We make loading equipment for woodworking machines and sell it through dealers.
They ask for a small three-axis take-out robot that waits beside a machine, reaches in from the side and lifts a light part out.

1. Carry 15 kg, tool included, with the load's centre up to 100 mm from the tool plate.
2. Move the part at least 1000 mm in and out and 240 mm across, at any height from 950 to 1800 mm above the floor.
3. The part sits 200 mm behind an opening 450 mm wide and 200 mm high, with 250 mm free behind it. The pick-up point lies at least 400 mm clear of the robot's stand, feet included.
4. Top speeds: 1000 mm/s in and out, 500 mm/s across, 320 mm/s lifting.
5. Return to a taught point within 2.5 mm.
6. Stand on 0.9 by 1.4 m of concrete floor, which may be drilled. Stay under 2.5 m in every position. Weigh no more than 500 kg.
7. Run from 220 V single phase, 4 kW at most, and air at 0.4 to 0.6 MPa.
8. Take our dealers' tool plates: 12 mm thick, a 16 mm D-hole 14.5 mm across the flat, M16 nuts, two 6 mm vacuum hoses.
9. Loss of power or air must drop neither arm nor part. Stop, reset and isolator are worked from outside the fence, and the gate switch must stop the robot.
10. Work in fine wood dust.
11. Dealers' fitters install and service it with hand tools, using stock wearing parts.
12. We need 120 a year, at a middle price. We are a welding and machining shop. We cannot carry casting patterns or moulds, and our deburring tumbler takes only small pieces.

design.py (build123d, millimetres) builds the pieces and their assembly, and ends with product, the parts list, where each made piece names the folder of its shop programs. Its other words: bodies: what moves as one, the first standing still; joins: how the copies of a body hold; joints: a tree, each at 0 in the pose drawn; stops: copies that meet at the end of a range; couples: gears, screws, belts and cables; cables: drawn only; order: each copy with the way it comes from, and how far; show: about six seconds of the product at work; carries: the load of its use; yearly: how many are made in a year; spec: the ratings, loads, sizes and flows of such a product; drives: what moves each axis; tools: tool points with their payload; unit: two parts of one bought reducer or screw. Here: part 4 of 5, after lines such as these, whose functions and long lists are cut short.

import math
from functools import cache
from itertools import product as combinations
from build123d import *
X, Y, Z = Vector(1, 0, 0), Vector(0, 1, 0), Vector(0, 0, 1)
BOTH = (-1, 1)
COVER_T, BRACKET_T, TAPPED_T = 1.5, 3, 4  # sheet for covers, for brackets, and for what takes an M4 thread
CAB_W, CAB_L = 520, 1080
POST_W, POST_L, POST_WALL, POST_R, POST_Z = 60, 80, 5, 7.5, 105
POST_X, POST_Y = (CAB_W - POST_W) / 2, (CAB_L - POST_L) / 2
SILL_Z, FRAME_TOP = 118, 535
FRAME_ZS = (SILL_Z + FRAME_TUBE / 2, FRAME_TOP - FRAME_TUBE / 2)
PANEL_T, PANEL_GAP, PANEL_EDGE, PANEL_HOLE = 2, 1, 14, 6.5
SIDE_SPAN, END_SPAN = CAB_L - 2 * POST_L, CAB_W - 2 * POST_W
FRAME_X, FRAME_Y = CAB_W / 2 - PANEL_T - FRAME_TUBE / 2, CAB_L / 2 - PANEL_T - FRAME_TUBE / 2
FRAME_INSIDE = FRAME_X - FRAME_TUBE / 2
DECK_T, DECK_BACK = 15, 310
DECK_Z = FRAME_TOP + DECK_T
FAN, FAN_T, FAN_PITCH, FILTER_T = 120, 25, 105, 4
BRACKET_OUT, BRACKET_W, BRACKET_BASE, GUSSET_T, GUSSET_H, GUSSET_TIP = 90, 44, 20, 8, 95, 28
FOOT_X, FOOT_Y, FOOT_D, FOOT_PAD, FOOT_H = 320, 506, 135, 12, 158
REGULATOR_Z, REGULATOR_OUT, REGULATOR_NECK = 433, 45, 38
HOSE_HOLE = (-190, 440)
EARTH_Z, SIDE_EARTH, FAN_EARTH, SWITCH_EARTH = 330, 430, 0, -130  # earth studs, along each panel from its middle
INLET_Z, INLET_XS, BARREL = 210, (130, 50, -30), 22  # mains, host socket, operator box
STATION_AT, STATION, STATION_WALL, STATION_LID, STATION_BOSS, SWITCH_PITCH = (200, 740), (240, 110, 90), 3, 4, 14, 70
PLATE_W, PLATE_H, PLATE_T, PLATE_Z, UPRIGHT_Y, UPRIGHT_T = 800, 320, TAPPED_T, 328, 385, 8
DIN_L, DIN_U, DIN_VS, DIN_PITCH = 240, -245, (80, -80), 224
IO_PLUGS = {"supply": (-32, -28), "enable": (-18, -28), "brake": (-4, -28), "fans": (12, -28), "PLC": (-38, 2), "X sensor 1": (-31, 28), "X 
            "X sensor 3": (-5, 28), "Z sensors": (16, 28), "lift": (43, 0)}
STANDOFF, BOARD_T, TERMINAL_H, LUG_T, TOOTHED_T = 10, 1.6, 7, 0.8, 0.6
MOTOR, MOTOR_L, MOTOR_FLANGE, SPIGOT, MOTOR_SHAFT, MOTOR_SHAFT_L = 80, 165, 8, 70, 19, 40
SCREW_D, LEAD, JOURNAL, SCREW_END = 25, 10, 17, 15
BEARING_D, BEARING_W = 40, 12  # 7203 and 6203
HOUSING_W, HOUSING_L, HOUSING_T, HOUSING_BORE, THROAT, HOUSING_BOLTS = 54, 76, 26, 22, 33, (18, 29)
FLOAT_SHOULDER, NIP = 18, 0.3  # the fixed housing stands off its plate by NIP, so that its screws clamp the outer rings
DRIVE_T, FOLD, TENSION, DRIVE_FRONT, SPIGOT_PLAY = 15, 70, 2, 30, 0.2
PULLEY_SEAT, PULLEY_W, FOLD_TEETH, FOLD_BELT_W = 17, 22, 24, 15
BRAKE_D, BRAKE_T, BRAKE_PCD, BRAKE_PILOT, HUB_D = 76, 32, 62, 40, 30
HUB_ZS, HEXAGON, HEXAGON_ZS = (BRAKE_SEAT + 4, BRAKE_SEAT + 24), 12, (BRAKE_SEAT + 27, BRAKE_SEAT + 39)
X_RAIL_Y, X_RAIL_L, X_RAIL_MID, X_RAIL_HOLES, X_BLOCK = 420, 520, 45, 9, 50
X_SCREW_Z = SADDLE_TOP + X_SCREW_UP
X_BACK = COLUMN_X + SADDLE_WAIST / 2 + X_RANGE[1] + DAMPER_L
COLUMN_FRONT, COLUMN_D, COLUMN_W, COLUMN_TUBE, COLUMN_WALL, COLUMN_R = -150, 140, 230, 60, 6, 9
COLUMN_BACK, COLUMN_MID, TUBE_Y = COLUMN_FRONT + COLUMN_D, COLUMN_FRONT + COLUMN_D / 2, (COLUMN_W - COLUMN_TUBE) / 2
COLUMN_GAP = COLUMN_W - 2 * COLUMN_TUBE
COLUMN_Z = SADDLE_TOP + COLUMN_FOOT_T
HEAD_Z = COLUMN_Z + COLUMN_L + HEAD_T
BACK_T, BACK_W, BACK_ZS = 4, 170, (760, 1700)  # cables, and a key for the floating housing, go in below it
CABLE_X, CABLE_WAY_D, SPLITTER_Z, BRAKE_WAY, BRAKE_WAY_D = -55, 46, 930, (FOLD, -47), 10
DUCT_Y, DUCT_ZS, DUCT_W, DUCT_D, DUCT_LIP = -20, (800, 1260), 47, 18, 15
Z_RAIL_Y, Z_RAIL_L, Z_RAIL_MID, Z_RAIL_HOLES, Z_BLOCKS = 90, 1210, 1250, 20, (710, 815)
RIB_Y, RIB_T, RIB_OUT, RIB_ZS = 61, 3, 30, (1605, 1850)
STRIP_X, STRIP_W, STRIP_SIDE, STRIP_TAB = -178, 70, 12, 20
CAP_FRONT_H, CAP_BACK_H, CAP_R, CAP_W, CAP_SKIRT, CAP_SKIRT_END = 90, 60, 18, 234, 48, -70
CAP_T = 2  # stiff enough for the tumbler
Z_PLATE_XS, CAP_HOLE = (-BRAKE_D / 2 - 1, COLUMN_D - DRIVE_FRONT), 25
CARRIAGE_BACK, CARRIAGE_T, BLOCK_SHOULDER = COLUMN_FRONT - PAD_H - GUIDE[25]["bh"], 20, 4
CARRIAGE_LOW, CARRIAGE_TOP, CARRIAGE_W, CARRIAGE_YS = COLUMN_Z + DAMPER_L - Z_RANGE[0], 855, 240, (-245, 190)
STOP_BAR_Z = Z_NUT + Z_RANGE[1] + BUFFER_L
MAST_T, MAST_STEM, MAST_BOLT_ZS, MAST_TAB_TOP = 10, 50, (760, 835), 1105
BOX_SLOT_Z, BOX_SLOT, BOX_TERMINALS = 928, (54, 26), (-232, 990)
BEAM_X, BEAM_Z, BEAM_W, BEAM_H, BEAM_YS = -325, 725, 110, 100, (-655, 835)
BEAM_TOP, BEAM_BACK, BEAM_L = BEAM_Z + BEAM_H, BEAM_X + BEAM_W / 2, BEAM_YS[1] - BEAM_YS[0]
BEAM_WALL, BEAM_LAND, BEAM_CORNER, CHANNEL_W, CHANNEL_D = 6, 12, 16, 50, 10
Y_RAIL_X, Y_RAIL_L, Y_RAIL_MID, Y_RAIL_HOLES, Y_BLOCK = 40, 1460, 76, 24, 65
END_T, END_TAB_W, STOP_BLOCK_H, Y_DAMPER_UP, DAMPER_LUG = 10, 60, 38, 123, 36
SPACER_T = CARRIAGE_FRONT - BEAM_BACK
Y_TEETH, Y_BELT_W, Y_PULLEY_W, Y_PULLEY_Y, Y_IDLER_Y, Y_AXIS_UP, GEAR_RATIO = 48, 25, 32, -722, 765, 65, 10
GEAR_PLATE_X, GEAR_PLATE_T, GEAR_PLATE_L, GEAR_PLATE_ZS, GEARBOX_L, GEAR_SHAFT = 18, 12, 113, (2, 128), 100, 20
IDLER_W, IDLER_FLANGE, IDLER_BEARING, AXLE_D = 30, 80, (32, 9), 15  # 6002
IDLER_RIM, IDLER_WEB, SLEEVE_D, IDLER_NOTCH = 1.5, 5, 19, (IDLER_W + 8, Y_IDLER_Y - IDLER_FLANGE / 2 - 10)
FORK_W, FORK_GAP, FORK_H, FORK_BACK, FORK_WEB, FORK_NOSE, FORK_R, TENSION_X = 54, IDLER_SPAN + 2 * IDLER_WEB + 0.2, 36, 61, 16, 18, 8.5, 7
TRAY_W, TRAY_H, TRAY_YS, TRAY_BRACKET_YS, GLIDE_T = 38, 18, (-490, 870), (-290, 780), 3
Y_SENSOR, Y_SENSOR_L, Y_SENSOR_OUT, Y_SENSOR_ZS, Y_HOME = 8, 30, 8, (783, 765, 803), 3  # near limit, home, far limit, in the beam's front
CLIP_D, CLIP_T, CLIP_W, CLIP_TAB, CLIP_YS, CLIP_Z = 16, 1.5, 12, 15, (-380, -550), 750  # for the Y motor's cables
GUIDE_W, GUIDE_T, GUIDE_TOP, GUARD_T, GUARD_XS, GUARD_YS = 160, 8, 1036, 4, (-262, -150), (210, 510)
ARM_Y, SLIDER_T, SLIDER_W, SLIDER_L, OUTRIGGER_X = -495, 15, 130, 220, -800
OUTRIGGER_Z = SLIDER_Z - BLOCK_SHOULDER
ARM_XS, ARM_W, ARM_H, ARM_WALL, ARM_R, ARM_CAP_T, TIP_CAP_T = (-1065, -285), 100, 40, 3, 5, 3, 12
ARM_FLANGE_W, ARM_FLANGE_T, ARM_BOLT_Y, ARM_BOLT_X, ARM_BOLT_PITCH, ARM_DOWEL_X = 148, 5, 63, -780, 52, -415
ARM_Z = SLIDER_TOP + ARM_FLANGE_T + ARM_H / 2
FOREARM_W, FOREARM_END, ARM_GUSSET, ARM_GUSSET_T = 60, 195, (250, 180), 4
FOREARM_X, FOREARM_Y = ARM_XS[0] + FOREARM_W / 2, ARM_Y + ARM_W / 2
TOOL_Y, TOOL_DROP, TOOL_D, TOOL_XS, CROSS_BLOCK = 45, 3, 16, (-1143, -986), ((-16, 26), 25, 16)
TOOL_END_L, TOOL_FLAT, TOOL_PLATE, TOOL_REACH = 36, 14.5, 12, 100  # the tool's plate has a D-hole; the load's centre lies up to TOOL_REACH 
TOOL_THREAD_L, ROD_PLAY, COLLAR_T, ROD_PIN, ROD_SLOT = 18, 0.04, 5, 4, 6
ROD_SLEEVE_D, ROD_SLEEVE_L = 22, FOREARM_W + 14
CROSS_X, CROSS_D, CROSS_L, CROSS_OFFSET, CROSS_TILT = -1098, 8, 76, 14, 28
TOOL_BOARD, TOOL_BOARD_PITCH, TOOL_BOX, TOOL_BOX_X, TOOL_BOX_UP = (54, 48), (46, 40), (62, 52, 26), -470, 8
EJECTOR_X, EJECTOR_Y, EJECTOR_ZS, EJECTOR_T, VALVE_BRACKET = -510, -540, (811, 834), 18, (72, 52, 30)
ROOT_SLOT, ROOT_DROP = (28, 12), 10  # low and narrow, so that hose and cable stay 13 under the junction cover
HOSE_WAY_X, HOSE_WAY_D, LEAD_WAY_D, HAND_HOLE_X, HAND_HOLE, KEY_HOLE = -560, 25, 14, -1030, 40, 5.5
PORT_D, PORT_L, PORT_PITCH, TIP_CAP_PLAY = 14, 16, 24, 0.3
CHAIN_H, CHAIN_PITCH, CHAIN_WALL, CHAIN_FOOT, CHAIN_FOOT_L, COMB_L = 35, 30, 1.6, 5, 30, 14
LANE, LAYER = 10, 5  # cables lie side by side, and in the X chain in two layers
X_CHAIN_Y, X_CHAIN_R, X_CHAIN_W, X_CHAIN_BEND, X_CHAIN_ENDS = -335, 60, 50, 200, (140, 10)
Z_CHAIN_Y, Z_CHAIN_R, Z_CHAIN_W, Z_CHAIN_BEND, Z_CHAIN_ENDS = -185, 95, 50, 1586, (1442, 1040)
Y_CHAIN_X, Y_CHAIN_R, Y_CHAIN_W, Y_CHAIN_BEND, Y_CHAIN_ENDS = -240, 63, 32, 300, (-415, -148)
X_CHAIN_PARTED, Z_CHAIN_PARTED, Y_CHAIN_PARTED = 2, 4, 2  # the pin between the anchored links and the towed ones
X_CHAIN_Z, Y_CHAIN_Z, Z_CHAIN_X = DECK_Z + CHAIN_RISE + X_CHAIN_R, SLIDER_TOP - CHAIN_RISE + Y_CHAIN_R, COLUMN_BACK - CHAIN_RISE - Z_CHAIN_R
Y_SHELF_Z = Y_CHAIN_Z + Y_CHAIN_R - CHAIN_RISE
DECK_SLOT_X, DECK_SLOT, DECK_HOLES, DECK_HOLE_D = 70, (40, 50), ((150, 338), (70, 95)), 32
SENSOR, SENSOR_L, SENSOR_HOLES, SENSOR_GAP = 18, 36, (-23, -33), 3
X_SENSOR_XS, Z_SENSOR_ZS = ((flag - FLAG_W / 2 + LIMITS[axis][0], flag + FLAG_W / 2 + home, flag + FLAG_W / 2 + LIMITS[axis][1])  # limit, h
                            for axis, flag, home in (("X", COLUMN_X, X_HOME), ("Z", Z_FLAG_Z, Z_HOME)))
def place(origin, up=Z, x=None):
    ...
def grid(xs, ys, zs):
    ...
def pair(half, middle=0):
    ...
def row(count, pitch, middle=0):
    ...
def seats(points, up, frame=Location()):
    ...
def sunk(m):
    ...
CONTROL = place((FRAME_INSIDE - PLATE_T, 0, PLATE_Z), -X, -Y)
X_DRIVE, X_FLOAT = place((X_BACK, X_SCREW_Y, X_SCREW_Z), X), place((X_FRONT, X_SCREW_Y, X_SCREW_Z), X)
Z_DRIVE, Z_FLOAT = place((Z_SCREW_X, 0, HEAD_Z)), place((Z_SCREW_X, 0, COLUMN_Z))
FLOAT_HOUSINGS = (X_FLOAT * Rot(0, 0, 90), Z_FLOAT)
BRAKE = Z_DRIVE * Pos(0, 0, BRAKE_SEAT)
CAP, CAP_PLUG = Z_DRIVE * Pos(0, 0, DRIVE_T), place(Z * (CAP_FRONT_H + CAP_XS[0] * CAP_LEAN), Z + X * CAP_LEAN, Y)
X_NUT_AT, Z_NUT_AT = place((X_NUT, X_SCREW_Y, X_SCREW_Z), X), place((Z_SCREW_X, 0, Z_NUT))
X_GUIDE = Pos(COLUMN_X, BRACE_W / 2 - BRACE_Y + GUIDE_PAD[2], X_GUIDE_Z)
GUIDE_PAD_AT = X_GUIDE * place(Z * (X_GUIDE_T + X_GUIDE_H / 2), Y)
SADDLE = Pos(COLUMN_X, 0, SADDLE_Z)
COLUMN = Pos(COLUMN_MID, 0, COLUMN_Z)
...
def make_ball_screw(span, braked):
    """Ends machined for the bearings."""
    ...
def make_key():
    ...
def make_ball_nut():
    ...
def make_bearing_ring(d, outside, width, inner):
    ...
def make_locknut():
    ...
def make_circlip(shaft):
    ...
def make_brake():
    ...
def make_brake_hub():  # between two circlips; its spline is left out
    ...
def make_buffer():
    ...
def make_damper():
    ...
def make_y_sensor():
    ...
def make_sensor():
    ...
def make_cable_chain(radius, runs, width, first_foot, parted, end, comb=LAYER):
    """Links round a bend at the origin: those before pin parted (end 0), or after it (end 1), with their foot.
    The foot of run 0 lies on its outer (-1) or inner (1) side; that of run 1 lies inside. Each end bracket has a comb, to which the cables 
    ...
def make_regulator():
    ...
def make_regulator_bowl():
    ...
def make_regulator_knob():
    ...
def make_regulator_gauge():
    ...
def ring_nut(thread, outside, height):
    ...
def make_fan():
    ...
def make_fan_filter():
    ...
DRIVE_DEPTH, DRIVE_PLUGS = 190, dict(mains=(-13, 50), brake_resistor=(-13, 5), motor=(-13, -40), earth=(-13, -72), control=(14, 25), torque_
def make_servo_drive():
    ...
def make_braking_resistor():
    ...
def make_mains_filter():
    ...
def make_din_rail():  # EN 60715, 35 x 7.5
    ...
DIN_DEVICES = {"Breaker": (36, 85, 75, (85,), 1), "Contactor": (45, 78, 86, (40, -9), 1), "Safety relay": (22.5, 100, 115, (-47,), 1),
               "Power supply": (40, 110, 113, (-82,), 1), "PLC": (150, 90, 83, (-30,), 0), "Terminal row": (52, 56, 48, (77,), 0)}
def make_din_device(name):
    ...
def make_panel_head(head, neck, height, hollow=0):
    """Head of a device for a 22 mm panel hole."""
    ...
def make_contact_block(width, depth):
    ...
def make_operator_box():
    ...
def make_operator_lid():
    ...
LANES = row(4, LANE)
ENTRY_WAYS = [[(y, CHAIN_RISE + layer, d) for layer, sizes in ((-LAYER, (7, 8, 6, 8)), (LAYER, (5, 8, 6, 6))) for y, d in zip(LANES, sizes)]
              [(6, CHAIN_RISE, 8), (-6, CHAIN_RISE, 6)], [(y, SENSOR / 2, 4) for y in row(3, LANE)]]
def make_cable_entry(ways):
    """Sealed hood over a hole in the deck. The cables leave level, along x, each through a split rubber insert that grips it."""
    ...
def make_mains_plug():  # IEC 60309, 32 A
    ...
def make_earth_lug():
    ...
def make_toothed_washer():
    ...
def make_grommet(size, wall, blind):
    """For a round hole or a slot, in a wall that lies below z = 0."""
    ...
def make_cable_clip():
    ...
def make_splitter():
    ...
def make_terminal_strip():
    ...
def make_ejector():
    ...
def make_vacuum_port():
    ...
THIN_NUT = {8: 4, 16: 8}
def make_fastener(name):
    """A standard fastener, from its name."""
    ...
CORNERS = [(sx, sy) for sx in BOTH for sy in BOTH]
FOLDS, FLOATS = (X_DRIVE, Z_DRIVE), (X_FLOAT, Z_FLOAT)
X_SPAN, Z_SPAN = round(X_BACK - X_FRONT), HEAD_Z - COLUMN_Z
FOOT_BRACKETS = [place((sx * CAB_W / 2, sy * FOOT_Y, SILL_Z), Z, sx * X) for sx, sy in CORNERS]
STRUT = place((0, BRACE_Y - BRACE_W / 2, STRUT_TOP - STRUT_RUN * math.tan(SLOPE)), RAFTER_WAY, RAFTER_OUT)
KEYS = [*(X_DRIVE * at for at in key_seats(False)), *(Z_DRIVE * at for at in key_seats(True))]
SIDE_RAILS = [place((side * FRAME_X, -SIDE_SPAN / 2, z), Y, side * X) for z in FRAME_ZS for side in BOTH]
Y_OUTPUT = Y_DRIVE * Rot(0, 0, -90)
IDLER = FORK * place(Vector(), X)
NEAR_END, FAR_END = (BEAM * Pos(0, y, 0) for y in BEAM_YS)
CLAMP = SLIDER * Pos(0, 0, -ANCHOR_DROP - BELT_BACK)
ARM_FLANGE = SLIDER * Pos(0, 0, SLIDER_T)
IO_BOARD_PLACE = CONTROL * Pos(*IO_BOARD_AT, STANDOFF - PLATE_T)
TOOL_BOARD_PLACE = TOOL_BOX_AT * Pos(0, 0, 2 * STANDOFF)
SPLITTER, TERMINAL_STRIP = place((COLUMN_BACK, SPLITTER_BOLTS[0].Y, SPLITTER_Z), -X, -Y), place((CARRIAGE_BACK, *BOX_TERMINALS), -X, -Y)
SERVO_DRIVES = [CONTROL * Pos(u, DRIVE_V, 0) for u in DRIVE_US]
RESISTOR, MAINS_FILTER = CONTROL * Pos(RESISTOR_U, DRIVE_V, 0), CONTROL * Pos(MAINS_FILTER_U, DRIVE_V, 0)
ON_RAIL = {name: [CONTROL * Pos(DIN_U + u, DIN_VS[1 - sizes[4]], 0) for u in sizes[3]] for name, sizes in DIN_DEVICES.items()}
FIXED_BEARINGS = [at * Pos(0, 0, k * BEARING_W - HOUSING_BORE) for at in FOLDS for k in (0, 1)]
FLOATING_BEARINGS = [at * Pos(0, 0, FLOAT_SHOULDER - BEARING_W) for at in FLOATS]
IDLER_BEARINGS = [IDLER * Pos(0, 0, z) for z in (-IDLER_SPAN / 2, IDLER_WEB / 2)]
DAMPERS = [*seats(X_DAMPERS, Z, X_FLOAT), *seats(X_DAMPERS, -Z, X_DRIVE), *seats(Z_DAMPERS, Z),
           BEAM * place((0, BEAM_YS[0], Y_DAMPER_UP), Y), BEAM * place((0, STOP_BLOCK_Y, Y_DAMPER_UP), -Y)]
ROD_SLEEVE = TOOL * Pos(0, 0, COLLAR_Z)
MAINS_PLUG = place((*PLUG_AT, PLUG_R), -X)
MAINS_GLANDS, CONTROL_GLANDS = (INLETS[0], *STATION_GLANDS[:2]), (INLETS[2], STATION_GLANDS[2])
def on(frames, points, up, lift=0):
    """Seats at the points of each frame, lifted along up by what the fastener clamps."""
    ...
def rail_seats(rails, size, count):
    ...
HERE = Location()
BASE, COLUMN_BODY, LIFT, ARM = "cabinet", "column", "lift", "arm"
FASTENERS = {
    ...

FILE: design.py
    "X chain tow screw": ("ISO7380 M4x12", COLUMN_BODY, on(HERE, X_CHAIN_HOLES, Z, CHAIN_FOOT + 1)),
    "Z chain plate screw": ("ISO4762 M6x10", COLUMN_BODY, on(HERE, Z_PLATE_BOLTS, X, BACK_T)),
    "Z chain anchor screw": ("ISO4762 M4x16", COLUMN_BODY, on(HERE, Z_CHAIN_TAPS, X, BACK_T)),
    "Z chain nut": ("ISO4032 M4", COLUMN_BODY, on(HERE, Z_CHAIN_TAPS, -X, CHAIN_FOOT + 1)),
    "Z carriage screw": ("ISO4762 M6x20", LIFT, on(CARRIAGE, Z_BLOCK_HOLES, -X, -sunk(6))),
    "Yoke screw": ("ISO4762 M6x30", LIFT, on(Z_NUT_AT, YOKE_HOLES, -X, CARRIAGE_T - sunk(6))),
    "Mast screw": ("ISO4762 M8x25", LIFT, on(HERE, MAST_BOLTS, X, MAST_T)),
    "Terminal screw": ("ISO4762 M4x12", LIFT, on(HERE, TERMINAL_BOLTS, -X, 4)),
    "Shelf screw": ("ISO7380 M4x10", LIFT, on(HERE, SHELF_BOLTS, -X, TAPPED_T)),
    "Z chain tow screw": ("ISO7380 M4x16", LIFT, on(HERE, Z_CHAIN_HOLES, -X, CHAIN_FOOT + 1)),
    "Y chain anchor screw": ("ISO7380 M4x10", LIFT, on(HERE, Y_CHAIN_HOLES, Z, CHAIN_FOOT + 1)),
    "Junction cover screw": ("ISO7380 M4x8", LIFT, [s for side, bolts in zip(BOTH, BOX_BOLTS) for s in on(HERE, bolts, side * Y, COVER_T)]),
    "Beam dowel": ("ISO2338 8x70", LIFT, on(SPACERS[:2], [SPACER_DOWEL], X, -10)),
    "Beam screw": ("ISO4762 M8x75", LIFT, on(SPACERS[:2], SPACER_HOLES, X, CARRIAGE_T - sunk(8))),
    "Chain guide screw": ("ISO4762 M8x70", LIFT, on(SPACERS[2], SPACER_HOLES, X, GUIDE_T)),
    "Chain guard screw": ("ISO7380 M4x12", LIFT, on(HERE, GUARD_BOLTS, Z, GUARD_T)),
    "Tray bracket screw": ("ISO4762 M5x12", LIFT, on(TRAY_BRACKETS, TRAY_BRACKET_HOLES, X, TAPPED_T)),
    "Clip screw": ("ISO7380 M4x10", LIFT, on(CLIPS, [CLIP_HOLE], Z, 2 * CLIP_T)),
    "Tray screw": ("ISO10642 M4x10", LIFT, on(HERE, grid(Y_CHAIN_X, TRAY_BOLT_YS, BEAM_TOP), Z, COVER_T + GLIDE_T)),
    "Y rail screw": ("ISO4762 M5x20", LIFT, rail_seats(Y_RAILS, 20, Y_RAIL_HOLES)),
    "End plate screw": ("ISO4762 M6x20", LIFT, [*on(NEAR_END, END_HOLES, -Y, END_T), *on(FAR_END, END_HOLES, Y, END_T)]),
    "Gearbox plate screw": ("ISO4762 M6x20", LIFT, on(NEAR_END, GEAR_PLATE_BOLTS, Y)),
    "Gearbox screw": ("ISO4762 M6x16", LIFT, on(Y_DRIVE, MOTOR_HOLES, Z, GEAR_PLATE_T - sunk(6))),
    "Y motor screw": ("ISO4762 M6x20", LIFT, on(Y_MOTOR, MOTOR_HOLES, -Z, MOTOR_FLANGE)),
    "Pulley cover screw": ("ISO7380 M4x8", LIFT, [s for p, face in COVER_BOLTS for s in on(NEAR_END, [p], face, COVER_T)]),
    "Tension screw": ("ISO4762 M6x30", LIFT, on(FAR_END, TENSION_BOLTS, Y, END_T)),
    "Tension lock screw": ("ISO4026 M6x20", LIFT, on(FAR_END, TENSION_LOCKS, Y, Y_IDLER_Y + FORK_BACK + 20 - BEAM_YS[1])),
    "Stop block screw": ("ISO4762 M6x20", LIFT, on(FAR_END, STOP_BLOCK_BOLTS, Y, END_T)),
    "Axle set screw": ("ISO4026 M5x8", LIFT, on(FORK, grid((FORK_W + FORK_GAP) / 4, 0, AXLE_D / 2), Z, 8)),
    "Belt clamp screw": ("ISO4762 M4x30", ARM, on(SLIDER, CLAMP_HOLES, Z, -sunk(4))),
    "Y carriage screw": ("ISO4762 M5x12", ARM, on(SLIDER, Y_BLOCK_HOLES, Z, -8)),
    "Anchor screw": ("ISO4762 M5x20", ARM, on(SLIDER, ANCHOR_BOLTS, Z, SLIDER_T - 8)),
    "Arm dowel": ("ISO2338 8x20", ARM, on(SLIDER, ARM_DOWELS, Z, -SLIDER_T)),
    "Arm screw": ("ISO4762 M8x16", ARM, on(SLIDER, ARM_BOLTS, Z, ARM_FLANGE_T)),
    "Driver screw": ("ISO4762 M5x12", ARM, on(SLIDER, DRIVER_BOLTS, Z, BRACKET_T)),
    "Y chain tow screw": ("ISO4762 M4x14", ARM, on(HERE, Y_CHAIN_TAPS, Z, BRACKET_T)),
    "Y chain nut": ("ISO4032 M4", ARM, on(HERE, Y_CHAIN_TAPS, -Z, CHAIN_FOOT + 1)),
    "Valve bracket screw": ("ISO7380 M5x12", ARM, on(SLIDER, VALVE_BRACKET_BOLTS, -Z, BRACKET_T)),
    "Y flag screw": ("ISO7380 M5x12", ARM, on(Y_FLAG, Y_FLAG_BOLTS, -Z, BRACKET_T)),
    "Ejector screw": ("ISO7380 M3x10", ARM, on(EJECTORS, EJECTOR_HOLES, -Z, BRACKET_T)),
    "Board box screw": ("ISO7380 M3x6", ARM, on(TOOL_BOX_AT, TOOL_BOX_BOLTS, Z, COVER_T)),
    "Tool board standoff": ("STANDOFF M3x20", ARM, on(TOOL_BOX_AT, TOOL_BOARD_HOLES, Z)),
    "Tool board screw": ("ISO7380 M3x6", ARM, on(TOOL_BOARD_PLACE, TOOL_BOARD_HOLES, Z, BOARD_T)),
    "Tip cap screw": ("ISO7380 M4x8", ARM, on(TIP_CAP, TIP_CAP_BOLTS, Y)),
    "Rod pin": ("ISO2338 4x20", ARM, on(ROD_SLEEVE, grid(0, 0, ROD_PIN / 2 + 1), X, -10)),
    "Rod nut": ("ISO4035 M16", ARM, on(ROD_SLEEVE, [Vector()], Z, ROD_SLEEVE_L)),
    "Tool nut": ("ISO4035 M16", ARM, on(TOOL, grid(0, 0, (2 * THIN_NUT[16] + TOOL_PLATE + 3, THIN_NUT[16] + 3)), -Z)),
    "Cross set screw": ("ISO4026 M5x6", ARM, [*on(CROSS, [Vector()], -X, TOOL_D / 2 + 6), *on(CROSS, [X * CROSS_OFFSET], X, CROSS_D / 2 + 6)]),
}


# Name: hole, wall, body, seats
GROMMETS = {
    "Floor grommet": (LEAD_WAY_D, PANEL_T, BASE, seats(grid(*HOSE_HOLE, SILL_Z - PANEL_T), -Z)),
    "Deck grommet": (DECK_HOLE_D, DECK_T, BASE, seats([(x, y, DECK_Z) for x, y in DECK_HOLES], Z)),
    "Deck edge guard": (DECK_SLOT, DECK_T, BASE, [Pos(DECK_SLOT_X, X_CHAIN_Y, DECK_Z)]),
    "Column grommet": (CABLE_WAY_D, COLUMN_WALL, COLUMN_BODY, seats([(CABLE_X, COLUMN_GAP / 2, SPLITTER_Z)], -Y)),
    "Brake grommet": (BRAKE_WAY_D, DRIVE_T, COLUMN_BODY, on(Z_DRIVE, grid(*BRAKE_WAY, DRIVE_T), Z)),
    "Cap plug": (CAP_HOLE, CAP_T, COLUMN_BODY, [CAP * CAP_PLUG]),
    "Sensor grommet": (LEAD_WAY_D, COLUMN_WALL, COLUMN_BODY, seats(grid(CABLE_X, COLUMN_W / 2, Z_SENSOR_ZS), Y)),
    "Beam grommet": (LEAD_WAY_D, BEAM_LAND, LIFT, seats(Y_LEAD_WAYS, X)),
    "Mast edge guard": (BOX_SLOT, MAST_T, LIFT, [place((CARRIAGE_BACK + MAST_T, Z_CHAIN_Y, BOX_SLOT_Z), X)]),
    "Root edge guard": (ROOT_SLOT, ARM_CAP_T, ARM, [place((ARM_XS[1], ARM_Y, ARM_Z - ROOT_DROP), X)]),
    "Hose grommet": (HOSE_WAY_D, ARM_WALL, ARM, [place((HOSE_WAY_X, FOREARM_Y, ARM_Z), Y)]),
    "Corner grommet": (HOSE_WAY_D, ARM_WALL, ARM, [place((FOREARM_X, FOREARM_Y - ARM_WALL, ARM_Z), -Y)]),
    "Hand hole plug": (HAND_HOLE, ARM_FLANGE_T + ARM_WALL, ARM, [place(HAND_HOLE_AT, -Z)]),
    "Board grommet": (LEAD_WAY_D, ARM_WALL + COVER_T, ARM, [TOOL_BOX_AT * Pos(0, -TOOL_BOX_UP, COVER_T)]),
}


def grommets(name):
    size, wall, _, places = GROMMETS[name]
    return copies(make_grommet(size, wall, name.endswith("plug")), places)


def fasteners(name):
    standard, _, places = FASTENERS[name]
    return [at * make_fastener(standard) for at in places]


def copies(piece, places):
    return [at * piece for at in places]


if __name__ == "__main__":
    assembly = Compound(children=[
        Pos(-POST_X, -POST_Y, POST_Z) * make_air_post(),  # Air post-1
        *copies(make_post(), [Pos(sx * POST_X, sy * POST_Y, POST_Z) for sx, sy in CORNERS[1:]]),  # Post
        *copies(make_side_rail(), [SIDE_RAILS[0], *SIDE_RAILS[2:]]),  # Side rail
        SIDE_RAILS[1] * make_earth_rail(),  # Earth rail-1
        *copies(make_end_rail(), [place((-END_SPAN / 2, side * FRAME_Y, z), X, side * Y) for z in FRAME_ZS for side in BOTH]),  # End rail
        *copies(make_cross_member(), [place((-FRAME_INSIDE, side * X_RAIL_Y, FRAME_ZS[1]), X, -Z) for side in BOTH]),  # Cross member
        *copies(make_upright(), [Pos(FRAME_INSIDE, side * UPRIGHT_Y, sum(FRAME_ZS) / 2) for side in BOTH]),  # Upright
        Pos(0, 0, SILL_Z - PANEL_T) * make_floor_pan(),  # Floor pan-1
        Pos(0, 0, FRAME_TOP) * make_deck(),  # Deck-1
        *copies(make_x_rail_pad(), X_RAILS),  # X rail pad
        *copies(make_foot_plate(), FOOT_BRACKETS),  # Foot plate
        *copies(make_foot_gusset(), [at * Pos(0, y, 0) for at in FOOT_BRACKETS for y in pair((BRACKET_W + GUSSET_T) / 2)]),  # Foot gusset
        *copies(make_levelling_foot(), [Pos(sx * FOOT_X, sy * FOOT_Y, 0) for sx, sy in CORNERS]),  # Levelling foot
        *copies(make_foot_pad(), [Pos(sx * FOOT_X, sy * FOOT_Y, 0) for sx, sy in CORNERS]),  # Foot pad
        *copies(make_side_panel(), PANELS[:2]),  # Side panel
        PANELS[2] * make_fan_panel(),  # Fan panel-1
        PANELS[3] * make_switch_panel(),  # Switch panel-1
        Pos(-CAB_W / 2, -CAB_L / 2, DECK_Z) * make_deck_mat(),  # Deck mat-1
        *copies(make_fan_filter(), [*FANS, *OUTLETS]),  # Fan filter
        *copies(make_fan(), [at * Pos(0, 0, FILTER_T) for at in FANS]),  # Fan
        OPERATOR_BOX * make_operator_box(),  # Operator box-1
        OPERATOR_BOX * make_operator_lid(),  # Operator lid-1
        SWITCHES[0] * make_panel_head(40, 24, 36),  # Stop button-1
        SWITCHES[0] * Pos(0, 0, -STATION_LID) * make_contact_block(30, 50),  # Stop contacts-1
        SWITCHES[1] * make_panel_head(24, 22, 20),  # Reset button-1
        SWITCHES[1] * Pos(0, 0, -STATION_LID) * make_contact_block(30, 50),  # Reset contacts-1
        SWITCHES[2] * make_panel_head(48, 28, 30),  # Isolator knob-1
        SWITCHES[2] * Pos(0, 0, -STATION_LID) * make_contact_block(50, 60),  # Isolator-1
        *copies(make_panel_head(28, 24, 26, 10.1), MAINS_GLANDS),  # Mains gland
        *copies(make_panel_head(28, 24, 26, 8.1), CONTROL_GLANDS),  # Control gland
        INLETS[1] * make_panel_head(26, 24, 24),  # Host socket-1
        *copies(ring_nut(BARREL, 31, 6), [*on(INLETS, [Vector()], -Z, PANEL_T), *on(STATION_GLANDS, [Vector()], -Z, STATION_WALL)]),  # Panel nut
        ENTRIES[0] * make_cable_entry(ENTRY_WAYS[0]),  # Chain entry-1
        ENTRIES[1] * make_cable_entry(ENTRY_WAYS[1]),  # Motor entry-1
        ENTRIES[2] * make_cable_entry(ENTRY_WAYS[2]),  # Sensor entry-1
        REGULATOR * make_regulator_bracket(),  # Regulator bracket-1
        REGULATOR * make_regulator(),  # Regulator-1
        REGULATOR * make_regulator_bowl(),  # Regulator bowl-1
        REGULATOR * make_regulator_knob(),  # Regulator knob-1
        REGULATOR * make_regulator_gauge(),  # Regulator gauge-1
        REGULATOR * Pos(0, 0, BRACKET_T) * ring_nut(REGULATOR_NECK, 48, 9),  # Regulator nut-1
        CONTROL * make_control_plate(),  # Control plate-1
        *copies(make_servo_drive(), SERVO_DRIVES),  # Servo drive
        RESISTOR * make_braking_resistor(),  # Braking resistor-1
        MAINS_FILTER * make_mains_filter(),  # Mains filter-1
        *copies(make_din_rail(), [CONTROL * Pos(DIN_U, v, 0) for v in DIN_VS]),  # DIN rail
        *copies(make_din_device("Breaker"), ON_RAIL["Breaker"]),  # Breaker
        *copies(make_din_device("Contactor"), ON_RAIL["Contactor"]),  # Contactor
        *copies(make_din_device("Safety relay"), ON_RAIL["Safety relay"]),  # Safety relay
        *copies(make_din_device("Power supply"), ON_RAIL["Power supply"]),  # Power supply
        *copies(make_din_device("PLC"), ON_RAIL["PLC"]),  # PLC
        *copies(make_din_device("Terminal row"), ON_RAIL["Terminal row"]),  # Terminal row
        IO_BOARD_PLACE * make_io_board(),  # IO board-1

        *copies(make_toothed_washer(), EARTH_SEATS),  # Earth washer
        *copies(make_earth_lug(), [at * Pos(0, 0, TOOTHED_T) for at in EARTH_SEATS]),  # Earth lug
        MAINS_PLUG * make_mains_plug(),  # Mains plug-1

        *copies(make_guide_rail(25, X_RAIL_L, X_RAIL_HOLES), X_RAILS),  # X rail
        *copies(make_guide_block(25), X_BLOCKS),  # X block
        *copies(make_pedestal(), PEDESTALS),  # Pedestal
        X_DRIVE * make_x_drive_plate(),  # X drive plate-1
        X_FLOAT * make_x_end_plate(),  # X end plate-1
        X_DRIVE * make_belt_guard(),  # Belt guard-1
        X_DRIVE * make_ball_screw(X_SPAN, False),  # X ball screw-1
        X_NUT_AT * make_ball_nut(),  # X ball nut-1
        X_NUT_AT * make_nut_block(),  # Nut block-1
        SADDLE * make_saddle(),  # Saddle-1
        X_CHAIN * make_cable_chain(X_CHAIN_R, X_RUNS, X_CHAIN_W, -1, X_CHAIN_PARTED, 0, comb=0),  # X chain-1
        X_CHAIN * make_cable_chain(X_CHAIN_R, X_RUNS, X_CHAIN_W, -1, X_CHAIN_PARTED, 1, comb=0),  # X chain towed end-1
        X_GUIDE * make_x_chain_guide(),  # X chain guide-1
        GUIDE_PAD_AT * make_guide_pad(),  # Guide pad-1

        *copies(make_servo_motor(), [*(at * Pos(FOLD, 0, 0) for at in FOLDS), Y_MOTOR]),  # Servo motor
        *copies(make_motor_shaft(), [*(at * Pos(FOLD, 0, 0) for at in FOLDS), Y_MOTOR]),  # Motor shaft
        *copies(make_bearing_housing(), [at * Pos(0, 0, -NIP) for at in FOLDS]),  # Bearing housing
        *copies(make_floating_housing(), FLOAT_HOUSINGS),  # Floating housing
        *copies(make_bearing_ring(JOURNAL, BEARING_D, BEARING_W, False), FIXED_BEARINGS),  # Fixed outer ring
        *copies(make_bearing_ring(JOURNAL, BEARING_D, BEARING_W, True), FIXED_BEARINGS),  # Fixed inner ring
        *copies(make_bearing_ring(JOURNAL, BEARING_D, BEARING_W, False), FLOATING_BEARINGS),  # Floating outer ring
        *copies(make_bearing_ring(JOURNAL, BEARING_D, BEARING_W, True), FLOATING_BEARINGS),  # Floating inner ring
        *copies(make_key(), KEYS),  # Key
        *copies(make_circlip(JOURNAL), FLOATING_BEARINGS),  # Circlip
        *copies(make_locknut(), [at * Pos(0, 0, 2 * BEARING_W - HOUSING_BORE) for at in FOLDS]),  # Locknut
        *copies(make_pulley(FOLD_TEETH, PULLEY_W, SCREW_END), [at * Pos(0, 0, PULLEY_SEAT) for at in FOLDS]),  # Screw pulley
        *copies(make_pulley(FOLD_TEETH, PULLEY_W, MOTOR_SHAFT), [at * Pos(FOLD, 0, PULLEY_SEAT) for at in FOLDS]),  # Motor pulley
        *copies(make_belt(FOLD_TEETH, FOLD, FOLD_BELT_W), [at * Pos(0, 0, PULLEY_SEAT + PULLEY_W / 2) for at in FOLDS]),  # Fold belt
        *copies(make_damper(), DAMPERS),  # Damper
        *copies(make_buffer(), seats(TOP_BUFFERS, -Z)),  # Buffer
        *copies(make_sensor(), [*X_SENSORS, *Z_SENSORS]),  # Sensor
        *copies(make_y_sensor(), Y_SENSORS),  # Y sensor
        *copies(make_sensor_flag(), [X_FLAG, Z_FLAG]),  # Sensor flag

        COLUMN * make_column_foot(),  # Column foot-1
        COLUMN * Pos(0, -TUBE_Y, 0) * make_near_column_tube(),  # Near column tube-1
        COLUMN * Pos(0, TUBE_Y, 0) * make_far_column_tube(),  # Far column tube-1
        *copies(make_head_pad(), [place((COLUMN_MID, side * TUBE_Y, HEAD_Z), Z, side * X) for side in BOTH]),  # Head pad
        BACK * make_column_back(),  # Column back-1
        place((COLUMN_FRONT, RIB_Y, RIB_ZS[0]), Y, -X) * make_column_rib(),  # Column rib-1
        DUCT * make_cable_duct(),  # Cable duct-1
        BRAKE * make_brake_shelf(),  # Brake shelf-1
        *copies(make_z_rail_pad(), Z_RAILS),  # Z rail pad
        *copies(make_guide_rail(25, Z_RAIL_L, Z_RAIL_HOLES), Z_RAILS),  # Z rail
        *copies(make_guide_block(25), Z_BLOCK_AT),  # Z block
        Z_DRIVE * make_z_drive_plate(),  # Z drive plate-1
        Z_DRIVE * make_ball_screw(Z_SPAN, True),  # Z ball screw-1
        Z_NUT_AT * make_ball_nut(),  # Z ball nut-1
        Z_NUT_AT * make_nut_yoke(),  # Nut yoke-1
        BRAKE * make_brake(),  # Brake-1
        BRAKE * make_brake_hub(),  # Brake hub-1
        *copies(make_circlip(SCREW_END), [Z_DRIVE * Pos(0, 0, z) for z in (HUB_ZS[0], HUB_ZS[1] + 1)]),  # Hub circlip
        SPLITTER * make_splitter(),  # Sensor splitter-1
        Pos(COLUMN_FRONT, 0, STOP_BAR_Z) * make_stop_bar(),  # Stop bar-1
        Pos(STRIP_X, 0, COLUMN_Z) * make_screw_cover(),  # Screw cover-1
        CAP * make_cap(),  # Cap-1
        *copies(make_cap_side(), [Z_DRIVE * Pos(0, y, DRIVE_T) for y in pair((CAP_W - COVER_T) / 2)]),  # Cap side
        *copies(make_brace_leg(), [at * LEG for at in BRACES]),  # Brace leg
        BRACES[0] * RAFTER * make_rafter(),  # Near rafter-1
        BRACES[1] * RAFTER * make_rafter(),  # Far rafter-1
        *copies(make_strut(), [at * STRUT for at in BRACES]),  # Strut
        *copies(make_brace_flange(), FLANGES),  # Brace flange
        *copies(make_brace_foot(), BRACE_FEET),  # Brace foot
        Pos(COLUMN_BACK, Z_CHAIN_Y, Z_CHAIN_ENDS[0]) * make_z_chain_plate(),  # Z chain plate-1
        Z_CHAIN * make_cable_chain(Z_CHAIN_R, Z_RUNS, Z_CHAIN_W, -1, Z_CHAIN_PARTED, 0),  # Z chain-1
        Z_CHAIN * make_cable_chain(Z_CHAIN_R, Z_RUNS, Z_CHAIN_W, -1, Z_CHAIN_PARTED, 1),  # Z chain towed end-1

        CARRIAGE * make_z_carriage(),  # Z carriage-1
        BOX * make_mast(),  # Mast-1
        BOX * make_junction_cover(),  # Junction cover-1
        TERMINAL_STRIP * make_terminal_strip(),  # Terminal strip-1
        Pos(CARRIAGE_BACK, Y_CHAIN_ENDS[1], Y_SHELF_Z) * make_chain_shelf(),  # Chain shelf-1
        *copies(make_beam_spacer(), SPACERS),  # Beam spacer
        BEAM * make_beam(),  # Beam-1
        *copies(make_guide_rail(20, Y_RAIL_L, Y_RAIL_HOLES), Y_RAILS),  # Y rail
        *copies(make_guide_block(20), Y_BLOCKS),  # Y block
        NEAR_END * make_drive_end_plate(),  # Drive end plate-1
        FAR_END * make_idler_end_plate(),  # Idler end plate-1
        FAR_END * Pos(0, 0, Y_DAMPER_UP) * make_stop_block(),  # Stop block-1
        Y_DRIVE * make_gearbox_plate(),  # Gearbox plate-1
        NEAR_END * make_pulley_cover(),  # Pulley cover-1
        Y_DRIVE * make_gearbox(),  # Gearbox-1
        Y_DRIVE * make_gearbox_input(),  # Gearbox input-1
        Y_OUTPUT * make_gearbox_output(),  # Gearbox output-1
        Y_OUTPUT * Pos(0, 0, Y_PULLEY_SEAT) * make_pulley(Y_TEETH, Y_PULLEY_W, GEAR_SHAFT),  # Y pulley-1
        BEAM * place((0, Y_PULLEY_Y, Y_AXIS_UP), X) * make_y_belt(),  # Y belt-1
        FORK * make_idler_fork(),  # Idler fork-1
        IDLER * make_idler(),  # Idler-1
        IDLER * make_idler_axle(),  # Idler axle-1
        *copies(make_idler_sleeve(), [IDLER * Pos(0, 0, z) for z in row(3, IDLER_WEB + IDLER_BEARING[1], -IDLER_WEB / 2)]),  # Idler sleeve
        *copies(make_bearing_ring(AXLE_D, *IDLER_BEARING, False), IDLER_BEARINGS),  # Idler outer ring
        *copies(make_bearing_ring(AXLE_D, *IDLER_BEARING, True), IDLER_BEARINGS),  # Idler inner ring
        *copies(make_tray_bracket(), TRAY_BRACKETS),  # Tray bracket
        *copies(make_cable_clip(), CLIPS),  # Cable clip
        Pos(Y_CHAIN_X, 0, BEAM_TOP) * make_chain_tray(),  # Chain tray-1
        Pos(Y_CHAIN_X, 0, BEAM_TOP + COVER_T) * make_glide_strip(),  # Glide strip-1
        SPACERS[2] * make_chain_guide(),  # Chain guide-1
        Pos(GUARD_XS[0], GUARD_YS[0], GUIDE_TOP) * make_chain_guard(),  # Chain guard-1
        Y_CHAIN * make_cable_chain(Y_CHAIN_R, Y_RUNS, Y_CHAIN_W, 1, Y_CHAIN_PARTED, 1),  # Y chain-1
        Y_CHAIN * make_cable_chain(Y_CHAIN_R, Y_RUNS, Y_CHAIN_W, 1, Y_CHAIN_PARTED, 0),  # Y chain towed end-1

        SLIDER * make_y_carriage(),  # Y carriage-1
        Y_FLAG * make_y_flag(),  # Y flag-1
        SLIDER * make_belt_anchor(),  # Belt anchor-1
        CLAMP * make_belt_clamp(),  # Belt clamp-1
        ARM_FLANGE * make_chain_driver(),  # Chain driver-1
        ARM_FLANGE * make_arm_flange(),  # Arm flange-1
        ARM_TUBE * make_arm_tube(),  # Arm tube-1
        FOREARM * make_forearm(),  # Forearm-1
        ARM_TUBE * Pos(0, 0, -ARM_CAP_T) * make_corner_cap(),  # Corner cap-1
        place((ARM_XS[1] - ARM_CAP_T, ARM_Y, ARM_Z), X) * make_root_cap(),  # Root cap-1
        TIP_CAP * make_tip_cap(),  # Tip cap-1
        Pos(ARM_XS[0] + FOREARM_W, FOREARM_Y, ARM_Z + ARM_H / 2 - ARM_R - ARM_GUSSET_T / 2) * make_arm_gusset(),  # Arm gusset-1
        *copies(make_vacuum_port(), on(TIP_CAP, PORTS, Z)),  # Vacuum port
        ROD_SLEEVE * make_rod_sleeve(),  # Rod sleeve-1
        TOOL * make_tool_rod(),  # Tool rod-1
        CROSS * make_cross_clamp(),  # Cross clamp-1
        CROSS * place(X * CROSS_OFFSET, Y) * make_cross_rod(),  # Cross rod-1
        TOOL_BOX_AT * make_board_box(),  # Board box-1
        TOOL_BOARD_PLACE * make_tool_board(),  # Tool board-1
        Pos(EJECTOR_X, EJECTOR_Y, OUTRIGGER_Z) * make_valve_bracket(),  # Valve bracket-1
        *copies(make_ejector(), EJECTORS),  # Ejector

        *grommets("Floor grommet"),  # Floor grommet
        *grommets("Deck grommet"),  # Deck grommet
        *grommets("Deck edge guard"),  # Deck edge guard
        *grommets("Column grommet"),  # Column grommet
        *grommets("Sensor grommet"),  # Sensor grommet
        *grommets("Brake grommet"),  # Brake grommet
        *grommets("Cap plug"),  # Cap plug
        *grommets("Beam grommet"),  # Beam grommet
        *grommets("Mast edge guard"),  # Mast edge guard
        *grommets("Root edge guard"),  # Root edge guard
        *grommets("Hose grommet"),  # Hose grommet
        *grommets("Corner grommet"),  # Corner grommet
        *grommets("Hand hole plug"),  # Hand hole plug
        *grommets("Board grommet"),  # Board grommet

        *fasteners("Foot nut"),  # Foot nut
        *fasteners("Foot locknut"),  # Foot locknut
        *fasteners("Earth screw"),  # Earth screw
        *fasteners("Earth stud"),  # Earth stud
        *fasteners("Earth nut"),  # Earth nut
        *fasteners("Panel screw"),  # Panel screw
        *fasteners("Fan stud"),  # Fan stud
        *fasteners("Fan nut"),  # Fan nut
        *fasteners("Outlet stud"),  # Outlet stud
        *fasteners("Outlet nut"),  # Outlet nut
        *fasteners("Regulator screw"),  # Regulator screw
        *fasteners("Control plate screw"),  # Control plate screw
        *fasteners("Device screw"),  # Device screw
        *fasteners("IO board standoff"),  # IO board standoff
        *fasteners("IO board screw"),  # IO board screw
        *fasteners("Lid screw"),  # Lid screw
        *fasteners("Entry screw"),  # Entry screw
        *fasteners("X rail screw"),  # X rail screw
        *fasteners("Pedestal screw"),  # Pedestal screw
        *fasteners("X plate screw"),  # X plate screw
        *fasteners("Floating washer"),  # Floating washer
        *fasteners("X floating screw"),  # X floating screw
        *fasteners("Belt guard screw"),  # Belt guard screw
        *fasteners("X chain deck screw"),  # X chain deck screw
        *fasteners("X chain nut"),  # X chain nut
        *fasteners("Housing screw"),  # Housing screw
        *fasteners("Motor screw"),  # Motor screw
        *fasteners("Motor washer"),  # Motor washer
        *fasteners("Motor nut"),  # Motor nut
        *fasteners("Pulley set screw"),  # Pulley set screw
        *fasteners("Hub set screw"),  # Hub set screw
        *fasteners("Sensor screw"),  # Sensor screw
        *fasteners("Y sensor nut"),  # Y sensor nut
        *fasteners("Flag screw"),  # Flag screw
        *fasteners("Ball nut screw"),  # Ball nut screw
        *fasteners("Saddle screw"),  # Saddle screw
        *fasteners("Nut block screw"),  # Nut block screw
        *fasteners("Column dowel"),  # Column dowel
        *fasteners("Head dowel"),  # Head dowel
        *fasteners("Column screw"),  # Column screw
        *fasteners("Z rail screw"),  # Z rail screw
        *fasteners("Head screw"),  # Head screw
        *fasteners("Z floating screw"),  # Z floating screw
        *fasteners("Brake shelf dowel"),  # Brake shelf dowel
        *fasteners("Brake shelf screw"),  # Brake shelf screw
        *fasteners("Brake screw"),  # Brake screw
        *fasteners("Duct screw"),  # Duct screw
        *fasteners("Splitter screw"),  # Splitter screw
        *fasteners("Stop bar screw"),  # Stop bar screw
        *fasteners("Strip screw"),  # Strip screw
        *fasteners("Cap screw"),  # Cap screw
        *fasteners("Brace foot screw"),  # Brace foot screw
        *fasteners("Brace washer"),  # Brace washer
        *fasteners("Brace screw"),  # Brace screw
        *fasteners("X guide screw"),  # X guide screw
        *fasteners("X chain tow screw"),  # X chain tow screw
        *fasteners("Z chain plate screw"),  # Z chain plate screw
        *fasteners("Z chain anchor screw"),  # Z chain anchor screw
        *fasteners("Z chain nut"),  # Z chain nut
        *fasteners("Z carriage screw"),  # Z carriage screw
        *fasteners("Yoke screw"),  # Yoke screw
        *fasteners("Mast screw"),  # Mast screw
        *fasteners("Terminal screw"),  # Terminal screw
        *fasteners("Shelf screw"),  # Shelf screw
        *fasteners("Z chain tow screw"),  # Z chain tow screw
        *fasteners("Y chain anchor screw"),  # Y chain anchor screw
        *fasteners("Junction cover screw"),  # Junction cover screw
        *fasteners("Beam dowel"),  # Beam dowel
        *fasteners("Beam screw"),  # Beam screw
        *fasteners("Chain guide screw"),  # Chain guide screw
        *fasteners("Chain guard screw"),  # Chain guard screw
        *fasteners("Tray bracket screw"),  # Tray bracket screw
        *fasteners("Clip screw"),  # Clip screw
        *fasteners("Tray screw"),  # Tray screw
        *fasteners("Y rail screw"),  # Y rail screw
        *fasteners("End plate screw"),  # End plate screw
        *fasteners("Gearbox plate screw"),  # Gearbox plate screw
        *fasteners("Gearbox screw"),  # Gearbox screw
        *fasteners("Y motor screw"),  # Y motor screw
        *fasteners("Pulley cover screw"),  # Pulley cover screw
        *fasteners("Tension screw"),  # Tension screw
        *fasteners("Tension lock screw"),  # Tension lock screw
        *fasteners("Stop block screw"),  # Stop block screw
        *fasteners("Axle set screw"),  # Axle set screw
        *fasteners("Belt clamp screw"),  # Belt clamp screw
        *fasteners("Y carriage screw"),  # Y carriage screw
        *fasteners("Anchor screw"),  # Anchor screw
        *fasteners("Arm dowel"),  # Arm dowel
        *fasteners("Arm screw"),  # Arm screw
        *fasteners("Driver screw"),  # Driver screw
        *fasteners("Y chain tow screw"),  # Y chain tow screw
        *fasteners("Y chain nut"),  # Y chain nut
        *fasteners("Valve bracket screw"),  # Valve bracket screw
        *fasteners("Y flag screw"),  # Y flag screw
        *fasteners("Ejector screw"),  # Ejector screw
        *fasteners("Board box screw"),  # Board box screw
        *fasteners("Tool board standoff"),  # Tool board standoff
        *fasteners("Tool board screw"),  # Tool board screw
        *fasteners("Tip cap screw"),  # Tip cap screw
        *fasteners("Rod pin"),  # Rod pin
        *fasteners("Rod nut"),  # Rod nut
        *fasteners("Tool nut"),  # Tool nut
        *fasteners("Cross set screw"),  # Cross set screw
    ])


# ---------------------------------------------------------------- Cables and hoses
# The cabinet's wiring ducts, and the ties that hold the cables to the comb at each end of a chain, are left out

MAINS, SIGNAL, DC, EARTH, TRAILING, HOSE = "black rubber", "#8b8f94 plastic", "#24409a plastic", "#9bb52c plastic", "#55585c plastic", "#cfcdb8 plastic"
CABLE_BEND = 3.5


def cable(d, finish, *ways):
    """A cable through rounded corners; each way is a body and its points."""
    points = [(way[0], Vector(p)) for way in ways for p in way[1:]]
    legs = [b - a for (_, a), (_, b) in zip(points, points[1:])]
    want = [0, *(CABLE_BEND * d * math.tan(math.radians(u.get_angle(v)) / 2) for u, v in zip(legs, legs[1:])), 0]
    room = [leg.length / max(a + b, leg.length) for leg, a, b in zip(legs, want, want[1:])]
    through = [(*points[0], legs[0])]
    for k, (u, v) in enumerate(zip(legs, legs[1:]), 1):
        (body, corner), cut = points[k], want[k] * min(room[k - 1:k + 1])
        through += [(body, corner - u.normalized() * cut, u), (body, corner + v.normalized() * cut, v)]
    through.append((*points[-1], legs[-1]))
    kept = [a for a, b in zip(through[::-1], [None, *through[::-1]]) if b is None or (a[1] - b[1]).length > 0.5][::-1]
    return {"d": d, "finish": finish, "through": [[body, [round(v, 1) for v in p], [round(v, 3) for v in way.normalized()]] for body, p, way in kept]}


def lead(frame, point, out, length):
    """A terminal, and the corner that its cable reaches first."""
    return seen([Vector(point), Vector(point) + out * length], frame)


def rail_lead(name, side, u=0, k=0, length=20):
    _, height, depth = DIN_DEVICES[name][:3]
    return lead(ON_RAIL[name][k], (u, side * height / 2, 35), side * Y, length)


def drive_lead(k, plug, length=35, v=0):
    return lead(SERVO_DRIVES[k], Vector(*DRIVE_PLUGS[plug], DRIVE_DEPTH) + Y * v, Z, length)


def board_lead(plug, length):
    return lead(IO_BOARD_PLACE, (*IO_PLUGS[plug], BOARD_T + TERMINAL_H), Z, length - TERMINAL_H)


def plate(*points):
    return seen([Vector(p) for p in points], CONTROL)


def wire(d, finish, start, end, *between):
    return cable(d, finish, (BASE, *start, *between, *end[::-1]))


def through_chain(frame, radius, runs, lane, layer=0):
    """Points from the end of run 0 round the bend to the end of run 1."""
    r = radius + layer
    return seen([Vector(-runs[0], -r, lane), *((-Y * r).rotate(Axis.Z, turn) + Z * lane for turn in range(0, 181, 30)), Vector(-runs[1], r, lane)], frame)


def to_column(start, lane, layer, y):
    """From a terminal, up through the deck and the X chain, over the saddle, and along the column's back as far as y."""
    links = through_chain(X_CHAIN, X_CHAIN_R, X_RUNS, -LANES[lane], layer)
    slot, level, turn, behind, z = DECK_SLOT_X + layer, 460 - layer, X_CHAIN_ENDS[1] - 60 + LANES[lane], COLUMN_BACK + 30 + LANES[lane], links[-1].Z
    return ((BASE, *start, (-30, links[0].Y, level), (slot, links[0].Y, level), (slot, links[0].Y, links[0].Z)),
            (COLUMN_BODY, *links[1:-1], (turn, links[0].Y, z), (turn, -250 - LANES[lane] / 3, z), (behind, -160 - LANES[lane] / 3, z), (behind, y, z)))


def to_lift(start, lane):
    """On up the duct, behind the rafter and through the Z chain, into the junction box."""
    links = through_chain(Z_CHAIN, Z_CHAIN_R, Z_RUNS, -LANES[lane])
    x, y, bend = DUCT.position.X + DUCT_D / 2 - 1, DUCT_Y + LANES[lane], DUCT_ZS[1] + 35 + LANES[lane]
    return (*to_column(start, lane, LAYER, y),
            (COLUMN_BODY, (x, y, DUCT_ZS[0] - 20), (x, y, bend), (x, LANES[lane] - 125, bend + 55), (links[0].X, links[0].Y, bend + 90)), (LIFT, *links[1:]))


def to_gap(start, lane, x, y):
    """On under the column's back plate, into the gap between the tubes."""
    ways = to_column(start, lane, -LAYER, y)
    return (*ways, (COLUMN_BODY, (x, y, ways[-1][-1][2])))


def to_arm(lane, *points):
    """From the junction box through the Y chain and the arm's root."""
    links = through_chain(Y_CHAIN, Y_CHAIN_R, Y_RUNS, lane)[::-1]
    end = links[-1]
    return (LIFT, *links[:-1]), (ARM, end - Y * (COMB_L + 10), (end.X, ARM_Y + lane, ARM_Z - ROOT_DROP), (ARM_XS[1] - 100, ARM_Y + lane, ARM_Z - ROOT_DROP), *points)


def motor_lead(frame, plug, length):
    return lead(frame, plug, Z, length)[::-1]


def to_x_motor(start, plug, k):
    across, up, _ = ENTRY_WAYS[1][k]
    x, y, z, back = DECK_HOLES[0][0], DECK_HOLES[0][1] + across, DECK_Z + up, X_BACK + 35
    return (BASE, *start, (-40, y, 490), (x, y, 490), (x, y, z), (back, y, z), (back, y, X_SCREW_Z), *motor_lead(X_DRIVE * Pos(FOLD, 0, 0), plug, 25))


def to_z_motor(start, plug, lane, y):
    x, (turn, end) = CABLE_X + LANES[lane], motor_lead(Z_DRIVE * Pos(FOLD, 0, 0), plug, 30)
    top, over, rise = BACK_ZS[1], turn.X + 2 * lane, LANES[lane] - 20
    return (*to_gap(start, lane, x, rise), (COLUMN_BODY, (x, rise, top - 500), (x, y - 30, top + 15), (over, y, top + 50), (over, y, turn.Z), turn, end))


def to_brake(start):
    way, (end, turn) = seen(grid(*BRAKE_WAY, 0), Z_DRIVE)[0], lead(BRAKE, (BRAKE_D / 2, 0, BRAKE_T / 2), X, FOLD - BRAKE_D / 2)
    return (*to_gap(start, 0, way.X, way.Y), (COLUMN_BODY, (way.X, way.Y, end.Z), turn, end))


def behind_mast(y, z, x):
    """Out of the mast's slot, down, and past the near edge of the Z carriage."""
    return ((x, y, BOX_SLOT_Z), (x, y, z), (x, CARRIAGE_YS[0] - 25, z))


def to_y_motor(start, plug, lane, z):
    y, back = Z_CHAIN_Y + LANES[lane], BEAM_BACK + CLIP_T + CLIP_D / 2
    turn, end = motor_lead(Y_MOTOR, plug, 60)
    return (*to_lift(start, lane), (LIFT, (Z_CHAIN_X - Z_CHAIN_R, y, BOX_SLOT_Z), *behind_mast(y, z, -160), (back, -330, z), (back, -590, z), (turn.X, -645, turn.Z), turn, end))


def x_sensor_way(k):
    (x, hole), (end, _) = (DECK_HOLES[1][0] + ENTRY_WAYS[2][k][0], DECK_HOLES[1][1]), lead(X_SENSORS[k], (-SENSOR_L, 0, SENSOR / 2), -X, 1)
    y = end.Y + 34 - LANE * (k == 1)
    return (BASE, *board_lead(f"X sensor {k + 1}", IO_BOARD_PLACE.position.X - x), (x, hole, 470), (x, hole, end.Z), (x, y, end.Z), (end.X, y, end.Z), end)


def z_sensor_way(k):
    start, socket = lead(Z_SENSORS[k], (-SENSOR_L, 0, SENSOR / 2), -X, CABLE_X - Z_SENSORS[k].position.X - SENSOR_L), lead(SPLITTER, (0, 20 * (k - 1), 30), Z, 16)
    z = SPLITTER_Z + 12 * (k - 1)
    return (COLUMN_BODY, *start, (CABLE_X, TUBE_Y + 5 * (k - 1), start[0].Z), (CABLE_X, TUBE_Y + 5 * (k - 1), z), (CABLE_X, COLUMN_GAP / 2 - 10, z), *socket[::-1])

def y_sensor_way(k):
    """Across the beam, out of its back, and through the spacers to the mast."""
    z, y = BEAM_Z + BEAM_H / 2 + 4 * (k - 1), Z_CHAIN_Y - 20 + 5 * k
    start, spacers = lead(Y_SENSORS[k], Z * (Y_SENSOR_OUT - Y_SENSOR_L), -Z, 15), BEAM_BACK + SPACER_T / 2
    way = Y_LEAD_WAYS[k // 2] + Z * (2.2, -2.2, 0)[k]
    return (LIFT, *start, way - X * 30, (spacers, way.Y, way.Z), (spacers, way.Y + (80 if k < 2 else -80), z), (spacers, CARRIAGE_YS[0] - 25, z), *behind_mast(y, z, -172)[::-1],
            (CARRIAGE_BACK - 8 - 5 * k, y, BOX_SLOT_Z), *lead(TERMINAL_STRIP, (-11, -32, 8 + 5 * k), -X, 15)[::-1])


def to_ejector(k, port, dx, dy):
    """Out of the arm's hose way, round the carriage, to a port of ejector k."""
    turn, end = lead(EJECTORS[k], (port, 0, EJECTOR_T), Z, 40)[::-1]
    x, y = HOSE_WAY_X + dx, FOREARM_Y + 50
    return ((x, ARM_Y + dy, ARM_Z + dy / 2), (x, y, ARM_Z + dy / 2), (x, y, end.Z), turn, end)


def vacuum_way(k):
    port, over, side = seen([PORTS[k] - Z * PORT_L], TIP_CAP)[0], ARM_Z + ARM_H / 2 - ARM_WALL - 4.5, 8 * BOTH[k]
    return (ARM, *to_ejector(k, 22, -5, side)[::-1], (FOREARM_X + side / 2, ARM_Y + side, ARM_Z), (FOREARM_X + side / 2, FOREARM_Y + 60, ARM_Z),
            (port.X, TOOL_Y - 30, over), (port.X, TOOL_Y + 30, over), port - Y * 40, port)


def fan_way(k, side):
    leads = (board_lead("fans", 40 + 6 * k), plate((400, -150, 50 + 6 * k)), lead(FANS[k], (0, FAN / 2, FILTER_T + FAN_T / 2), Y, 60)[::-1])
    return (BASE, *(p + Y * 1.2 * side for points in leads for p in points))


def switch_lead(k, side, length):
    return lead(SWITCHES[k], (0, side * 22, -STATION[2] / 2 - STATION_LID), side * Y, length)


def from_station(k, inlet):
    """From switch k of the operator box, through its gland and one of the cabinet's."""
    return [*switch_lead(k, -1, 100), *lead(INLETS[inlet], Z * 65, -Z, 150)]


AIR_OUT = lead(REGULATOR, (-45, 0, -20), -X, 12)
AIR_LOOP = Spline(AIR_OUT[1], (-312, -560, 435), (-315, -500, 464), (-320, -392, 442), (-335, -255, 366), (-350, -105, 230), (-360, 11, 111), (-370, 220, 79), (-362, 370, 62),
                  (-330, 425, 57), (-260, HOSE_HOLE[1], 56))
AIR_WAY = [AIR_OUT[0], *(AIR_LOOP @ (k / 48) for k in range(49)), (*HOSE_HOLE, 56), (*HOSE_HOLE, 450)]
FILTER_IN, FILTER_OUT = (lead(MAINS_FILTER, (0, side * 74, 22), side * Y, 35) for side in (1, -1))
LUGS = [lead(at, (0, 16, 2.5 + TOOTHED_T), Y, 16) for at in EARTH_SEATS]
FLOOR_RUN = SILL_Z + 6
STRIP_IN, STRIP_OUT = lead(TERMINAL_STRIP, (-11, 5, 15), -X, 21), lead(TERMINAL_STRIP, (0, -12, 26), Z, 22)

# Supply rails
#   220 V, one phase, 18 A (4 kW): plug, isolator in the operator box, gland, breaker C20, filter; then contactors 1 and 2 in series, to the three drives (5 A, 15 A peak each; 2.5 mm2).
#   24 V, 5 A, from the power supply behind the filter: terminal row, PLC, safety relay and IO board (brake 0.42 A, fans 0.25 A, sensors and valves 0.4 A).
#   Earth: cord, terminal row, and from there the control plate, the frame and each of the four panels, by a stud or screw of its own; the power supply and each drive
#   by a wire of its own to its earth terminal (2.5 mm2); each motor from that terminal of its drive, by the fourth core of its cable.
# Loads
#   X, Z and Y motor: drives 1, 2 and 3, each by a power cable (4 x 1 mm2) and an encoder cable; Z through the X chain, Y through the X and Z chains. Drive 2 has the braking resistor.
#   Z brake: the relay of the IO board, which the PLC switches and the safety relay's delayed contacts feed; through the X chain. A suppressor diode lets it close fast.
#   Nine sensors: PLC inputs by the IO board; X direct, Z by the splitter and its trunk, Y by the terminal strip and the lift's trunk. A limit sensor starts its drive's quick stop.
#   Ejector valves and their vacuum switches: tool board, Y chain, terminal strip, the lift's trunk, IO board, PLC. A valve is powered only to let go: without 24 V the ejector keeps sucking,
#   and without air its non-return valve keeps the vacuum, while the PLC, warned by the switch, lowers the part.
#   Stop button and reset from the operator box outside the fence, and from the host socket the pendant's stop and the fence's gate switch (two channels each): safety relay.
#   Stop category 1: its instant contacts start the quick stop of all three drives, at their torque limit; 0.5 s later its delayed contacts drop both contactors, the safe torque off
#   and the brake. One cable takes both signals to the drives. If the mains fail, each drive's dynamic brake shorts its motor. Fans: IO board. Host interlock: PLC.
CABLES = [
    wire(10, MAINS, lead(MAINS_PLUG, Vector(), -Z, SWITCH_PITCH), switch_lead(2, 1, 70)),
    wire(10, MAINS, from_station(2, 0), rail_lead("Breaker", 1, length=36), *plate((-370, 158, 100), (-230, 158, 100))),
    wire(4, EARTH, from_station(2, 0), rail_lead("Terminal row", 1, 20, length=30), *plate((-380, 0, 130), (-200, 0, 100))),  # the earth core, in the same sheath
    wire(4, EARTH, rail_lead("Terminal row", -1, 20, length=14), LUGS[1]),
    wire(4, EARTH, rail_lead("Terminal row", -1, 10, length=45), LUGS[0], *plate((-400, -140, 20))),
    wire(4, EARTH, rail_lead("Terminal row", 1, 10, length=40), LUGS[5], *plate((-380, -12, 110))),
    wire(4, EARTH, rail_lead("Terminal row", 1, 15, length=48), LUGS[3], *plate((-372, -4, 70), (-425, -20, 30))),
    *(wire(4, EARTH, rail_lead("Terminal row", -1, u, length=60), LUGS[k], (120, 100 + u, FLOOR_RUN), (x, y, FLOOR_RUN))
      for k, u, x, y in ((2, 15, -190, -SIDE_EARTH), (4, 5, FAN_EARTH, -470))),
    wire(4, EARTH, rail_lead("Terminal row", 1, -15), rail_lead("Power supply", -1, -10), *plate((-250, -10, 15))),
    *(wire(4, EARTH, rail_lead("Terminal row", side, u, length=25), drive_lead(k, "earth", 20), *plate((-170, v, 200)))
      for k, side, u, v in ((0, -1, -15, -150), (1, -1, -5, -130), (2, 1, 5, -100))),
    wire(8, MAINS, rail_lead("Breaker", -1, length=30), FILTER_IN, *plate((-30, 8, 35), (-30, 99, 22))),
    wire(8, MAINS, FILTER_OUT, rail_lead("Contactor", -1, length=32), *plate((40, -119, 90), (-140, 9, 90))),
    wire(6, MAINS, rail_lead("Contactor", -1, -14), rail_lead("Power supply", -1), *plate((-273, 5, 60))),
    wire(8, MAINS, rail_lead("Contactor", 1, 18, length=45), rail_lead("Contactor", 1, 10, 1, 45)),
    wire(8, MAINS, rail_lead("Contactor", -1, 0, 1, 38), drive_lead(2, "mains", 45, -8), *plate((-254, 3, 140), (80, 32, 235))),
    *(wire(8, MAINS, drive_lead(k + 1, "mains", v=8), drive_lead(k, "mains", v=-8)) for k in (0, 1)),
    wire(5, MAINS, drive_lead(1, "brake_resistor", 22), lead(RESISTOR, (0, 0, 22), Z, 190)),
    wire(4, DC, rail_lead("Power supply", 1), rail_lead("Terminal row", 1, -20), *plate((-365, 155, 35), (-365, -10, 35))),
    wire(4, DC, rail_lead("Terminal row", -1, -20, length=34), rail_lead("PLC", -1, 60, length=17)),
    wire(4, DC, rail_lead("Terminal row", 1, -10, length=45), rail_lead("Safety relay", -1, 7, length=15)),
